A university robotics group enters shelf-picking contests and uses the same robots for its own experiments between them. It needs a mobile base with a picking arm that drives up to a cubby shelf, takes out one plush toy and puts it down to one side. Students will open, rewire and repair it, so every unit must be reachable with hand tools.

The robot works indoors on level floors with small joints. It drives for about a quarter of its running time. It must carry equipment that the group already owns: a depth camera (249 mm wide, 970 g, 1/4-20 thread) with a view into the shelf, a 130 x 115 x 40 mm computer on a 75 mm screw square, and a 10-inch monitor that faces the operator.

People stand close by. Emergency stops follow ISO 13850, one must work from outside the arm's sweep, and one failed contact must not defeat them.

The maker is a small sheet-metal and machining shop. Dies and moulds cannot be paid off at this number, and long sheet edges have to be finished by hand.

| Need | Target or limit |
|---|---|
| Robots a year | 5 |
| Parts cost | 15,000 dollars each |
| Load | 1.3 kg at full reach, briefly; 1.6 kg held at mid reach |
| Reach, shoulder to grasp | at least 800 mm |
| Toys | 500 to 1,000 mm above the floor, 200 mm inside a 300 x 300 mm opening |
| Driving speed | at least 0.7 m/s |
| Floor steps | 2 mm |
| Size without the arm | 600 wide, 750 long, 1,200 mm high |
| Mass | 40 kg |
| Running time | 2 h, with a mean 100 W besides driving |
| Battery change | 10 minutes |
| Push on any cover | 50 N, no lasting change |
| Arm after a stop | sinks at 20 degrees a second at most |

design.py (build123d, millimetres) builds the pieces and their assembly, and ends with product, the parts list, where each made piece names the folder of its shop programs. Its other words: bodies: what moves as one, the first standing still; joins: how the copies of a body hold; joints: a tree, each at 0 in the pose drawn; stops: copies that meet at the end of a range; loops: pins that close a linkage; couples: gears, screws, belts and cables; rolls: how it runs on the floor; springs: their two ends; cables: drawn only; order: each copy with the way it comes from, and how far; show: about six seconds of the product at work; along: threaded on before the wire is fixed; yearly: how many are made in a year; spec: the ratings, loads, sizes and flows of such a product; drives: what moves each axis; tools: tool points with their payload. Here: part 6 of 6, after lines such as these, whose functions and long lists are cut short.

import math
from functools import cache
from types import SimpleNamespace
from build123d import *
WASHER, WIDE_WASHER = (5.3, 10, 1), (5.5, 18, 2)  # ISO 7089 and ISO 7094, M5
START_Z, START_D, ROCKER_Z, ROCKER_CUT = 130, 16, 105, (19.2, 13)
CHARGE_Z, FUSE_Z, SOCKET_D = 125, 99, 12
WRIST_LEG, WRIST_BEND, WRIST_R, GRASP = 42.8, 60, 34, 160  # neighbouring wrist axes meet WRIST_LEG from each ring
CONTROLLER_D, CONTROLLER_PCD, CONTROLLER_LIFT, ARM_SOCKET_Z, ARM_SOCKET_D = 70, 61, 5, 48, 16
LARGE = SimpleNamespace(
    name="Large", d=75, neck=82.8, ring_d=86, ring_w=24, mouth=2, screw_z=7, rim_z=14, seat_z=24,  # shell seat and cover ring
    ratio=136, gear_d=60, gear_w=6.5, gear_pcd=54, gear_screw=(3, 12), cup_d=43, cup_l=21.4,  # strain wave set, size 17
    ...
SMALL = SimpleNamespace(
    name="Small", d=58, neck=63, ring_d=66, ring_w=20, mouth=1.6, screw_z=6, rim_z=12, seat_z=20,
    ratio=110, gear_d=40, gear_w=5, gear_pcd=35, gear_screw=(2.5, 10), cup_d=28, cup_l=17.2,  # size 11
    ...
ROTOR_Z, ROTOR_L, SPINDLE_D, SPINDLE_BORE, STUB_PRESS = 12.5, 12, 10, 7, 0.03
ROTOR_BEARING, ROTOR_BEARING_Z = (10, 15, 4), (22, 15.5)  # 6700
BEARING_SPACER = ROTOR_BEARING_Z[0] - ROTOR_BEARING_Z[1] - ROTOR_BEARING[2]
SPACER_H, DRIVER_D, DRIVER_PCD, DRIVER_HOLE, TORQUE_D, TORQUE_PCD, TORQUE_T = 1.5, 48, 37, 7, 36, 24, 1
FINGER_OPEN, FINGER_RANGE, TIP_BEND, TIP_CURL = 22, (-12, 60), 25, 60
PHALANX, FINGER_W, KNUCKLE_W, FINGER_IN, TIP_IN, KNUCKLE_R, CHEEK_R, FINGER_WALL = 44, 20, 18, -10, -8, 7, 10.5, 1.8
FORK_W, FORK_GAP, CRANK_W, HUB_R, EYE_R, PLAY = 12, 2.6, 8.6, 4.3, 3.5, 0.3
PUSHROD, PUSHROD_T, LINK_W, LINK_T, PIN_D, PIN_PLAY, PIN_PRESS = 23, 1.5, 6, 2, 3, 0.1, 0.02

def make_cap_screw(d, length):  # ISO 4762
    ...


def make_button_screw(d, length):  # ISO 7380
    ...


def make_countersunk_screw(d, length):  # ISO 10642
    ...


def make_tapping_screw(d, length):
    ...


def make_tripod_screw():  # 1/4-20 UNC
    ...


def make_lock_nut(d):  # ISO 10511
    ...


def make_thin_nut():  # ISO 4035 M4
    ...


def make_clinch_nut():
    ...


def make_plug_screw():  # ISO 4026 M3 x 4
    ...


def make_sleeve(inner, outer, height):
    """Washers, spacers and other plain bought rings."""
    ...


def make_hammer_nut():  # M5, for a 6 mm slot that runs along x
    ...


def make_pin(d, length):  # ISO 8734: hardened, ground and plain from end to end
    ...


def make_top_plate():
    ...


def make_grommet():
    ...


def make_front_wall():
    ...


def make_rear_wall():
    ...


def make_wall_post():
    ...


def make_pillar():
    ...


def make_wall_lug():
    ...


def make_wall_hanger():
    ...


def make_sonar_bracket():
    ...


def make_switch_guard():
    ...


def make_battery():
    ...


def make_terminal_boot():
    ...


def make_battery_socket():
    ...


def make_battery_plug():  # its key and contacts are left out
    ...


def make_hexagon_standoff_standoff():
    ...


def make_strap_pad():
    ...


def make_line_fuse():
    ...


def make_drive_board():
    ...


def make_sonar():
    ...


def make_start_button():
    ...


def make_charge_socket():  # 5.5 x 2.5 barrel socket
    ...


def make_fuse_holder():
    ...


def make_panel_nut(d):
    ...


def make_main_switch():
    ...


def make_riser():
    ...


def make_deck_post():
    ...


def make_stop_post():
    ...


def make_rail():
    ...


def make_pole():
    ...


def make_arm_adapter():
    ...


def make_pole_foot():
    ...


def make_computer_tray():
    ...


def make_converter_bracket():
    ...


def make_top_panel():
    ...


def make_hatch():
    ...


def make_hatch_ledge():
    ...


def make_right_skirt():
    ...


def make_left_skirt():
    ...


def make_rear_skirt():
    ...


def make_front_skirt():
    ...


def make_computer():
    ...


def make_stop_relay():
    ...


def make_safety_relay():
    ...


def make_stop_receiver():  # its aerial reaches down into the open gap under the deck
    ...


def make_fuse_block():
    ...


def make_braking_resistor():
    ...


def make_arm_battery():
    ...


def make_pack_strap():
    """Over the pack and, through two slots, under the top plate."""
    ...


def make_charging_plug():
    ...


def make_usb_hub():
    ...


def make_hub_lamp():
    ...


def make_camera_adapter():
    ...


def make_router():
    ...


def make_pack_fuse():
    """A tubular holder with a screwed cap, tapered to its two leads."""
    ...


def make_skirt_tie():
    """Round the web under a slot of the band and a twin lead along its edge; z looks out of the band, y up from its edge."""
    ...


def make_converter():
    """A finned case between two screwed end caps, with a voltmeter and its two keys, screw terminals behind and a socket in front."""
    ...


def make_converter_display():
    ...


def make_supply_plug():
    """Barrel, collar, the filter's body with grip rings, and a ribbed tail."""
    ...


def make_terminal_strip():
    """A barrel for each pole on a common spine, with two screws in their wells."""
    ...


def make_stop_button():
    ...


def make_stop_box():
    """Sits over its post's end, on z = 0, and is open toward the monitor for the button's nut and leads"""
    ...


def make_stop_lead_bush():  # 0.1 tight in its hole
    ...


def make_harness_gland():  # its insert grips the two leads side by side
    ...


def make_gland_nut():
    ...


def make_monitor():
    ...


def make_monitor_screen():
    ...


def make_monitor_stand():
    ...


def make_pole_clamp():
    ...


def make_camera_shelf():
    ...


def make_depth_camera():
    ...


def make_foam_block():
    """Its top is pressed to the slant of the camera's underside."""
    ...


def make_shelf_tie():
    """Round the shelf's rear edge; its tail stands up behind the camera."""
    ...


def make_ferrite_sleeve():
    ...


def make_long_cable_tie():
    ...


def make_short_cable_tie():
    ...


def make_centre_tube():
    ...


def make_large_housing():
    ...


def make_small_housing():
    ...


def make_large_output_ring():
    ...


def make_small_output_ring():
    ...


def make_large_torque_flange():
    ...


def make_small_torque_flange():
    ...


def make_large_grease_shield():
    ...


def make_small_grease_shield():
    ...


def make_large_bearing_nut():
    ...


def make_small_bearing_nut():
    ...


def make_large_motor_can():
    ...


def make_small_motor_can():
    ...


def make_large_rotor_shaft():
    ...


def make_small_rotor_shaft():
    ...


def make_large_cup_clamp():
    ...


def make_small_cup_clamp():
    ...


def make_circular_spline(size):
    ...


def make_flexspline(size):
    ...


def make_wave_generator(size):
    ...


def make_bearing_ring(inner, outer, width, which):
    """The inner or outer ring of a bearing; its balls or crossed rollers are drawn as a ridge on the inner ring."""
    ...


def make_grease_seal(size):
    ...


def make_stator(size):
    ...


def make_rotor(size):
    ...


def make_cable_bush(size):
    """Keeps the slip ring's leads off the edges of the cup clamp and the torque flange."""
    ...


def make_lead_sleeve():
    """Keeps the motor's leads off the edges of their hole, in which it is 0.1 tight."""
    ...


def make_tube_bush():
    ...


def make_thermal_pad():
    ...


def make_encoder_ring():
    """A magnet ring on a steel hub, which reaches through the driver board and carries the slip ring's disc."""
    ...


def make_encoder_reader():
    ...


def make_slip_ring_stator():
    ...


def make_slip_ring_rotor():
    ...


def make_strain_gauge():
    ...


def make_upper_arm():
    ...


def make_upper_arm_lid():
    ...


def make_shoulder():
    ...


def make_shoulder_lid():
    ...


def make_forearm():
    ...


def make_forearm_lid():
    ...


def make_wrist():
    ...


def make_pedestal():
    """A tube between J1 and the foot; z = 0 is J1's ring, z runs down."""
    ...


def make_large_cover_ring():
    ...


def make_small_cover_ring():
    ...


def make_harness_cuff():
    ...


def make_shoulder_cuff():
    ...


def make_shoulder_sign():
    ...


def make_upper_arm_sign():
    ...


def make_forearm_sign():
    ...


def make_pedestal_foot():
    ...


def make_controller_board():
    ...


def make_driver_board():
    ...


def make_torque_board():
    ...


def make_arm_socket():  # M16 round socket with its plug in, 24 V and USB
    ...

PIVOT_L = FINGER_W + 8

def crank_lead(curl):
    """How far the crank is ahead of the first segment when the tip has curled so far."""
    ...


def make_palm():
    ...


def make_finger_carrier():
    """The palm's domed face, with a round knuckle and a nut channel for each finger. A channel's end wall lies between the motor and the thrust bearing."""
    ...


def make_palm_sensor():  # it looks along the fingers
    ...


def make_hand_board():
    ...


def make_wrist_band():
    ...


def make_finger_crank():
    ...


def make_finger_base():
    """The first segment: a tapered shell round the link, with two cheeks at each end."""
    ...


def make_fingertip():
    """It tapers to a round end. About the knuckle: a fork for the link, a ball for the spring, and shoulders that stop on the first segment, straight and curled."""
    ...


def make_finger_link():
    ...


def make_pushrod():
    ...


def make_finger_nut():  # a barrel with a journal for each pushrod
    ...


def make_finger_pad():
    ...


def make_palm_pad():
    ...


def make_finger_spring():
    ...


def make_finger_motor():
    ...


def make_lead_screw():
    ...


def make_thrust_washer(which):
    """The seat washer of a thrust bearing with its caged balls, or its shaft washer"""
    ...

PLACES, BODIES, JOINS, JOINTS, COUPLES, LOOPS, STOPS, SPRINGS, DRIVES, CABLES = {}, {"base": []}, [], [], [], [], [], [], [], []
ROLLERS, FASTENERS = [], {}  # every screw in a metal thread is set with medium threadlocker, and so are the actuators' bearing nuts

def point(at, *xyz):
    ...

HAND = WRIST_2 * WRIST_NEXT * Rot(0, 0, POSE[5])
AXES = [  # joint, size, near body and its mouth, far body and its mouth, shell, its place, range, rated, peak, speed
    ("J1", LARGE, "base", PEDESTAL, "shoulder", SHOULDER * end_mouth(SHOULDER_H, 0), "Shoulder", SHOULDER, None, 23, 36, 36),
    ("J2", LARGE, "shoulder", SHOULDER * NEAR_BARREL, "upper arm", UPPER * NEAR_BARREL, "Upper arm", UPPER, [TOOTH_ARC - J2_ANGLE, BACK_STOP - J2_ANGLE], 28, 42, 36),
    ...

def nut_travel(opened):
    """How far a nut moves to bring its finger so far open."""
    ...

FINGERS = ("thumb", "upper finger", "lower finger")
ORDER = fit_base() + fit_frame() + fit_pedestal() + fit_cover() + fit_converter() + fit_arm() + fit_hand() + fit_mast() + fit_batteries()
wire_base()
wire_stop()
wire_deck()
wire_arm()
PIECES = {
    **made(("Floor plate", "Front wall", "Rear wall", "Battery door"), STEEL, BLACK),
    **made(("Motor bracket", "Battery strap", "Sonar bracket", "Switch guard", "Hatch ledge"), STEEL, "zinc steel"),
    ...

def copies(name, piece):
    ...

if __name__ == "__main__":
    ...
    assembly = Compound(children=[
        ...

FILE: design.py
        *copies("Battery", make_battery()),  # Battery
        *copies("Strap pad", make_strap_pad()),  # Strap pad
        *copies("Terminal boot", make_terminal_boot()),  # Terminal boot
        *copies("Battery fuse", make_line_fuse()),  # Battery fuse
        *copies("Charge fuse", make_line_fuse()),  # Charge fuse
        *copies("Board standoff", make_hexagon_standoff_standoff()),  # Board standoff
        *copies("Drive board", make_drive_board()),  # Drive board
        *copies("Wall post", make_wall_post()),  # Wall post
        *copies("Wall lug", make_wall_lug()),  # Wall lug
        *copies("Pillar", make_pillar()),  # Pillar
        *copies("Front wall", make_front_wall()),  # Front wall
        *copies("Sonar", make_sonar()),  # Sonar
        *copies("Sonar bracket", make_sonar_bracket()),  # Sonar bracket
        *copies("Clinch nut", make_clinch_nut()),  # Clinch nut
        *copies("Rear wall", make_rear_wall()),  # Rear wall
        *copies("Start button", make_start_button()),  # Start button
        *copies("Panel nut M16", make_panel_nut(START_D)),  # Panel nut M16
        *copies("Main switch", make_main_switch()),  # Main switch
        *copies("Charge socket", make_charge_socket()),  # Charge socket
        *copies("Panel nut M12", make_panel_nut(SOCKET_D)),  # Panel nut M12
        *copies("Fuse holder", make_fuse_holder()),  # Fuse holder
        *copies("Switch guard", make_switch_guard()),  # Switch guard
        *copies("Top plate", make_top_plate()),  # Top plate
        *copies("Grommet", make_grommet()),  # Grommet
        *copies("Wall hanger", make_wall_hanger()),  # Wall hanger
        *copies("Riser", make_riser()),  # Riser
        *copies("Pack socket", make_battery_socket()),  # Pack socket
        *copies("Pack plug", make_battery_plug()),  # Pack plug
        *copies("USB hub", make_usb_hub()),  # USB hub
        *copies("Hub link lamp", make_hub_lamp()),  # Hub link lamp
        *copies("Hub port lamp", make_hub_lamp()),  # Hub port lamp
        *copies("Camera adapter", make_camera_adapter()),  # Camera adapter
        *copies("Router", make_router()),  # Router
        *copies("Pack fuse", make_pack_fuse()),  # Pack fuse
        *copies("Skirt tie", make_skirt_tie()),  # Skirt tie
        *copies("Arm battery", make_arm_battery()),  # Arm battery
        *copies("Pack strap", make_pack_strap()),  # Pack strap
        *copies("Converter bracket", make_converter_bracket()),  # Converter bracket
        *copies("Converter", make_converter()),  # Converter
        *copies("Converter display", make_converter_display()),  # Converter display
        *copies("Terminal strip", make_terminal_strip()),  # Terminal strip
        *copies("Supply plug", make_supply_plug()),  # Supply plug
        *copies("Charging plug", make_charging_plug()),  # Charging plug
        *copies("Rail", make_rail()),  # Rail
        *copies("Hammer nut", make_hammer_nut()),  # Hammer nut
        *copies("Deck post", make_deck_post()),  # Deck post
        *copies("Computer tray", make_computer_tray()),  # Computer tray
        *copies("Computer", make_computer()),  # Computer
        *copies("Stop relay", make_stop_relay()),  # Stop relay
        *copies("Safety relay", make_safety_relay()),  # Safety relay
        *copies("Stop receiver", make_stop_receiver()),  # Stop receiver
        *copies("Fuse block", make_fuse_block()),  # Fuse block
        *copies("Braking resistor", make_braking_resistor()),  # Braking resistor
        *copies("Pole foot", make_pole_foot()),  # Pole foot
        *copies("Pole", make_pole()),  # Pole
        *copies("Arm adapter", make_arm_adapter()),  # Arm adapter
        *copies("Washer", make_sleeve(*WASHER)),  # Washer
        *copies("Pedestal foot", make_pedestal_foot()),  # Pedestal foot
        *copies("Controller spacer", make_sleeve(3.2, 6, CONTROLLER_LIFT)),  # Controller spacer
        *copies("Controller board", make_controller_board()),  # Controller board
        *copies("Pedestal", make_pedestal()),  # Pedestal
        *copies("Arm socket", make_arm_socket()),  # Arm socket
        *copies("Top panel", make_top_panel()),  # Top panel
        *copies("Hatch ledge", make_hatch_ledge()),  # Hatch ledge
        *copies("Hatch", make_hatch()),  # Hatch
        *copies("Right skirt", make_right_skirt()),  # Right skirt
        *copies("Left skirt", make_left_skirt()),  # Left skirt
        *copies("Rear skirt", make_rear_skirt()),  # Rear skirt
        *copies("Front skirt", make_front_skirt()),  # Front skirt
        *copies("Lock nut M4", make_lock_nut(4)),  # Lock nut M4
        *copies("Stop button", make_stop_button()),  # Stop button
        *copies("Stop post", make_stop_post()),  # Stop post
        *copies("Stop box", make_stop_box()),  # Stop box
        *copies("Stop lead bush", make_stop_lead_bush()),  # Stop lead bush
        *copies("Harness gland", make_harness_gland()),  # Harness gland
        *copies("Gland nut", make_gland_nut()),  # Gland nut
        *copies("Large output ring", make_large_output_ring()),  # Large output ring
        *copies("Large grease seal", make_grease_seal("Large")),  # Large grease seal
        *copies("Large bearing inner ring", make_bearing_ring(*LARGE.bearing, "inner")),  # Large bearing inner ring
        *copies("Large bearing outer ring", make_bearing_ring(*LARGE.bearing, "outer")),  # Large bearing outer ring
        *copies("Large housing", make_large_housing()),  # Large housing
        *copies("Large bearing nut", make_large_bearing_nut()),  # Large bearing nut
        *copies("Large torque flange", make_large_torque_flange()),  # Large torque flange
        *copies("Large grease shield", make_large_grease_shield()),  # Large grease shield
        *copies("Large flexspline", make_flexspline("Large")),  # Large flexspline
        *copies("Large cup clamp", make_large_cup_clamp()),  # Large cup clamp
        *copies("Large cable bush", make_cable_bush("Large")),  # Large cable bush
        *copies("Centre tube", make_centre_tube()),  # Centre tube
        *copies("Large circular spline", make_circular_spline("Large")),  # Large circular spline
        *copies("Large motor can", make_large_motor_can()),  # Large motor can
        *copies("Large rotor shaft", make_large_rotor_shaft()),  # Large rotor shaft
        *copies("Rotor bearing outer ring", make_bearing_ring(*ROTOR_BEARING, "outer")),  # Rotor bearing outer ring
        *copies("Rotor bearing inner ring", make_bearing_ring(*ROTOR_BEARING, "inner")),  # Rotor bearing inner ring
        *copies("Bearing spacer", make_sleeve(SPINDLE_D + 0.1, SPINDLE_D + 1.6, BEARING_SPACER)),  # Bearing spacer
        *copies("Large stator", make_stator("Large")),  # Large stator
        *copies("Large rotor", make_rotor("Large")),  # Large rotor
        *copies("Large wave generator", make_wave_generator("Large")),  # Large wave generator
        *copies("J2 circular spline", make_circular_spline("Large")),  # J2 circular spline
        *copies("J2 flexspline", make_flexspline("Large")),  # J2 flexspline
        *copies("J2 wave generator", make_wave_generator("Large")),  # J2 wave generator
        *copies("Tube bush", make_tube_bush()),  # Tube bush
        *copies("Lead sleeve", make_lead_sleeve()),  # Lead sleeve
        *copies("Encoder ring", make_encoder_ring()),  # Encoder ring
        *copies("Board spacer", make_sleeve(2.2, 4, SPACER_H)),  # Board spacer
        *copies("Thermal pad", make_thermal_pad()),  # Thermal pad
        *copies("Driver board", make_driver_board()),  # Driver board
        *copies("Encoder reader", make_encoder_reader()),  # Encoder reader
        *copies("Slip ring stator", make_slip_ring_stator()),  # Slip ring stator
        *copies("Slip ring rotor", make_slip_ring_rotor()),  # Slip ring rotor
        *copies("Strain gauge", make_strain_gauge()),  # Strain gauge
        *copies("Torque board", make_torque_board()),  # Torque board
        *copies("Shoulder", make_shoulder()),  # Shoulder
        *copies("Shoulder lid", make_shoulder_lid()),  # Shoulder lid
        *copies("Large cover ring", make_large_cover_ring()),  # Large cover ring
        *copies("Plug screw", make_plug_screw()),  # Plug screw
        *copies("Upper arm", make_upper_arm()),  # Upper arm
        *copies("Upper arm lid", make_upper_arm_lid()),  # Upper arm lid
        *copies("Forearm", make_forearm()),  # Forearm
        *copies("Forearm lid", make_forearm_lid()),  # Forearm lid
        *copies("Shoulder sign", make_shoulder_sign()),  # Shoulder sign
        *copies("Upper arm sign", make_upper_arm_sign()),  # Upper arm sign
        *copies("Forearm sign", make_forearm_sign()),  # Forearm sign
        *copies("Small output ring", make_small_output_ring()),  # Small output ring
        *copies("Small grease seal", make_grease_seal("Small")),  # Small grease seal
        *copies("Small bearing inner ring", make_bearing_ring(*SMALL.bearing, "inner")),  # Small bearing inner ring
        *copies("Small bearing outer ring", make_bearing_ring(*SMALL.bearing, "outer")),  # Small bearing outer ring
        *copies("Small housing", make_small_housing()),  # Small housing
        *copies("Small bearing nut", make_small_bearing_nut()),  # Small bearing nut
        *copies("Small torque flange", make_small_torque_flange()),  # Small torque flange
        *copies("Small grease shield", make_small_grease_shield()),  # Small grease shield
        *copies("Small flexspline", make_flexspline("Small")),  # Small flexspline
        *copies("Small cup clamp", make_small_cup_clamp()),  # Small cup clamp
        *copies("Small cable bush", make_cable_bush("Small")),  # Small cable bush
        *copies("Small circular spline", make_circular_spline("Small")),  # Small circular spline
        *copies("Small motor can", make_small_motor_can()),  # Small motor can
        *copies("Small rotor shaft", make_small_rotor_shaft()),  # Small rotor shaft
        *copies("Small stator", make_stator("Small")),  # Small stator
        *copies("Small rotor", make_rotor("Small")),  # Small rotor
        *copies("Small wave generator", make_wave_generator("Small")),  # Small wave generator
        *copies("Wrist", make_wrist()),  # Wrist
        *copies("Small cover ring", make_small_cover_ring()),  # Small cover ring
        *copies("Palm", make_palm()),  # Palm
        *copies("Harness cuff", make_harness_cuff()),  # Harness cuff
        *copies("Shoulder cuff", make_shoulder_cuff()),  # Shoulder cuff
        *copies("Finger carrier", make_finger_carrier()),  # Finger carrier
        *copies("Finger crank", make_finger_crank()),  # Finger crank
        *copies("Finger link", make_finger_link()),  # Finger link
        *copies("Pushrod", make_pushrod()),  # Pushrod
        *copies("Link pin", make_pin(PIN_D, FORK_W)),  # Link pin
        *copies("Fingertip", make_fingertip()),  # Fingertip
        *copies("Finger pad", make_finger_pad()),  # Finger pad
        *copies("Finger base", make_finger_base()),  # Finger base
        *copies("Finger spring", make_finger_spring()),  # Finger spring
        *copies("Knuckle pin", make_pin(PIN_D, KNUCKLE_W)),  # Knuckle pin
        *copies("Finger nut", make_finger_nut()),  # Finger nut
        *copies("Crank pin", make_pin(PIN_D, FORK_W)),  # Crank pin
        *copies("Pivot pin", make_pin(PIN_D, PIVOT_L)),  # Pivot pin
        *copies("Finger motor", make_finger_motor()),  # Finger motor
        *copies("Lead screw", make_lead_screw()),  # Lead screw
        *copies("Thrust bearing seat washer", make_thrust_washer("seat")),  # Thrust bearing seat washer
        *copies("Thrust bearing shaft washer", make_thrust_washer("shaft")),  # Thrust bearing shaft washer
        *copies("Thrust collar", make_thin_nut()),  # Thrust collar
        *copies("Hand board", make_hand_board()),  # Hand board
        *copies("Palm pad", make_palm_pad()),  # Palm pad
        *copies("Palm sensor", make_palm_sensor()),  # Palm sensor
        *copies("Wrist band", make_wrist_band()),  # Wrist band
        *copies("Pole clamp", make_pole_clamp()),  # Pole clamp
        *copies("Camera shelf", make_camera_shelf()),  # Camera shelf
        *copies("Foam block", make_foam_block()),  # Foam block
        *copies("Depth camera", make_depth_camera()),  # Depth camera
        *copies("Tripod screw", make_tripod_screw()),  # Tripod screw
        *copies("Long cable tie", make_long_cable_tie()),  # Long cable tie
        *copies("Short cable tie", make_short_cable_tie()),  # Short cable tie
        *copies("Shelf tie", make_shelf_tie()),  # Shelf tie
        *copies("Ferrite sleeve", make_ferrite_sleeve()),  # Ferrite sleeve
        *copies("Monitor stand", make_monitor_stand()),  # Monitor stand
        *copies("Monitor", make_monitor()),  # Monitor
        *copies("Monitor screen", make_monitor_screen()),  # Monitor screen
        *copies("Cap screw M4x12", make_cap_screw(4, 12)),  # Cap screw M4x12
        *copies("Button screw M4x10", make_button_screw(4, 10)),  # Button screw M4x10
        *copies("Cap screw M4x8", make_cap_screw(4, 8)),  # Cap screw M4x8
        *copies("Cap screw M4x10", make_cap_screw(4, 10)),  # Cap screw M4x10
        *copies("Cap screw M3x6", make_cap_screw(3, 6)),  # Cap screw M3x6
        *copies("Button screw M4x6", make_button_screw(4, 6)),  # Button screw M4x6
        *copies("Button screw M4x8", make_button_screw(4, 8)),  # Button screw M4x8
        *copies("Button screw M3x6", make_button_screw(3, 6)),  # Button screw M3x6
        *copies("Button screw M5x16", make_button_screw(5, 16)),  # Button screw M5x16
        *copies("Button screw M3x10", make_button_screw(3, 10)),  # Button screw M3x10
        *copies("Button screw M5x12", make_button_screw(5, 12)),  # Button screw M5x12
        *copies("Button screw M5x35", make_button_screw(5, 35)),  # Button screw M5x35
        *copies("Button screw M5x8", make_button_screw(5, 8)),  # Button screw M5x8
        *copies("Cap screw M5x20", make_cap_screw(5, 20)),  # Cap screw M5x20
        *copies("Cap screw M5x14", make_cap_screw(5, 14)),  # Cap screw M5x14
        *copies("Cap screw M3x12", make_cap_screw(3, 12)),  # Cap screw M3x12
        *copies("Countersunk screw M3x8", make_countersunk_screw(3, 8)),  # Countersunk screw M3x8
        *copies("Cap screw M6x16", make_cap_screw(6, 16)),  # Cap screw M6x16
        *copies("Button screw M4x12", make_button_screw(4, 12)),  # Button screw M4x12
        *copies("Cap screw M2x8", make_cap_screw(2, 8)),  # Cap screw M2x8
        *copies("Cap screw M2.5x8", make_cap_screw(2.5, 8)),  # Cap screw M2.5x8
        *copies("Cap screw M2x6", make_cap_screw(2, 6)),  # Cap screw M2x6
        *copies("Cap screw M2x10", make_cap_screw(2, 10)),  # Cap screw M2x10
        *copies("Cap screw M2.5x10", make_cap_screw(2.5, 10)),  # Cap screw M2.5x10
        *copies("Tapping screw 2.2x6.5", make_tapping_screw(2.2, 6.5)),  # Tapping screw 2.2x6.5
        *copies("Tapping screw 2.9x9.5", make_tapping_screw(2.9, 9.5)),  # Tapping screw 2.9x9.5
        *copies("Button screw M4x16", make_button_screw(4, 16)),  # Button screw M4x16
        *copies("Cap screw M4x16", make_cap_screw(4, 16)),  # Cap screw M4x16
        *copies("Button screw M3x8", make_button_screw(3, 8)),  # Button screw M3x8
    ])


def arm(*angles):
    return {joint: angle for (joint, *_), angle in zip(AXES, angles)}


def fingers(opened, curl=0):
    """The first segments stand so far open, and the tips have curled so far."""
    lead = round(abs(crank_lead(curl)), 1)
    return {joint: value for name in FINGERS for joint, value in ((f"{name} nut", nut_travel(opened - lead)), (f"{name} base", lead))}


OPEN, TOUCH, WRAP, AS_DRAWN = fingers(56), fingers(20), fingers(20, 40), fingers(FINGER_OPEN)
product = {
    "name": "Shelf-picking mobile manipulator",
    "yearly": 5,  # a contest and laboratory platform
    "pieces": PIECES,
    "bodies": BODIES,
    "joins": JOINS,
    "joints": JOINTS,
    "stops": STOPS,
    "loops": LOOPS,
    "couples": COUPLES,
    "springs": SPRINGS,
    "drives": DRIVES,
    "tools": [{"on": "Finger carrier-1", "at": point(HAND, 0, 0, GRASP), "payload_kg": 1.3}],  # at full reach; 1.6 at mid reach
    "rolls": {"along": [0, 1, 0], "wheels": ROLLERS},

    # Rails
    #   12 V drive:  two lead batteries in parallel, 14 Ah, each with a 20 A fuse at its plus; 60 A plug, 25 A panel fuse, a 32 A pole of each contactor, 60 A inlet of the drive board;
    #                4 mm2 throughout. All of it bears both motors' peak, 24 A, without a limit of time. The charge socket feeds in on the batteries' side of the panel fuse, through a 4 A fuse.
    #   24 V:        lithium pack, 10 Ah, 25.2 V at most, with its own switch and protection; red 60 A plug, 10 A fuse, terminal strip, fuse block; 5 A to the main switch, 3 A to a pole of each contactor and the arm.
    #                Behind that fuse the socket bears 5 A, the flat cables (9 + 9 ways) 4.5 A and the slip rings (2 + 2 tracks) 4 A.
    #                The drivers chop: a joint that holds its rated torque draws 0.4 A from the bus, and J2 lifting it at full speed 1.5 A.
    #                The controller sums the drivers' currents and slows the move to keep the bus under 2.8 A.
    #   24 V control: behind the main switch; converter (3.3 A), safety relay, contactor coils and stop receiver (0.5 A). With the switch off both contactors are open: nothing moves.
    #   12 V logic:  converter, 8 A; terminal strip, then computer (3.8 A), depth camera through its adapter (1.3 A), monitor (0.5 A) and router (0.3 A).
    #   5 V, 3.3 V:  made on each board by a step-down converter.
    # Loads and inputs
    #   Wheel motors, 2 x 4.5 A (12 A for a moment): a VNH5019 each on the drive board, red and black leads; encoders by the grey four-core leads to its timers.
    #   Four sonars and the start button with its lamp: grey four-core leads to the drive board, which has USB to the hub.
    # J1 to J6, 1.7 A (2.6 A peak) in the windings: a DRV8313 on each driver board, cooled by the motor can; phases and thermistor by the yellow lead, Hall sensors by the white. No brakes.
    #   Output encoders: soldered to the driver boards. Torque gauges: red leads, plugged to the torque boards.
    #   Arm bus, 24 V and RS-485: arm socket, controller, flat cable, driver board, slip ring, centre tube, torque board, flat cable, and so on to the hand board.
    #   Finger motors, 3 x 0.6 A, with encoders: a DRV8871 each on the hand board; red and black leads, grey encoder ribbons.
    #   Arm controller: USB to the hub. Hub, camera adapter and palm sensors: USB to the computer. Router: network lead to it. Monitor: video from it. The computer's fan is its own.
    #   Stop: both contacts of each stop button, and both of the radio receiver, lie in the safety relay's two channels; its outputs feed one contactor's coil each, and
    #   its signal contact tells the computer. Only the start button pulls them in again, and only while both mirror contacts show that no pole has welded.
    #   Either contactor alone cuts the arm and the wheels and lays each across a 1 ohm resistor. The motors then brake through their bridges' diodes:
    #   the base stops, and the fully loaded arm sinks at 16 degrees a second at most.
    #   The contactors close on no capacitor: a MOSFET at the inlet of the drive board and of the arm's controller ramps each rail up at 2 V a millisecond, with 2.1 and 1.2 A.
    "cables": CABLES,
    "order": ORDER,
    "show": [
        {"move": {"roll": 300, **arm(0, 41, -29, 18, -41, 21), **OPEN}, "seconds": 1.5},
        {"move": arm(-2, 27, 14, 30, -77, 32), "seconds": 1.2},
        {"move": TOUCH, "seconds": 0.8},
        {"move": WRAP, "seconds": 0.4},
        {"move": {"roll": 100, **arm(0, 45, -28, 20, -46, 23)}, "seconds": 1.2},
        {"move": arm(-70, 24, 2, 40, -139, 90), "seconds": 2},
        {"move": OPEN, "seconds": 1.2},
        {"move": {"roll": 0, **arm(0, 0, 0, 0, 0, 0), **AS_DRAWN}, "seconds": 1.8}],
    "spec": {"grams": 31000, "volts": 24, "watts": 100, "run_hours": 2},
}
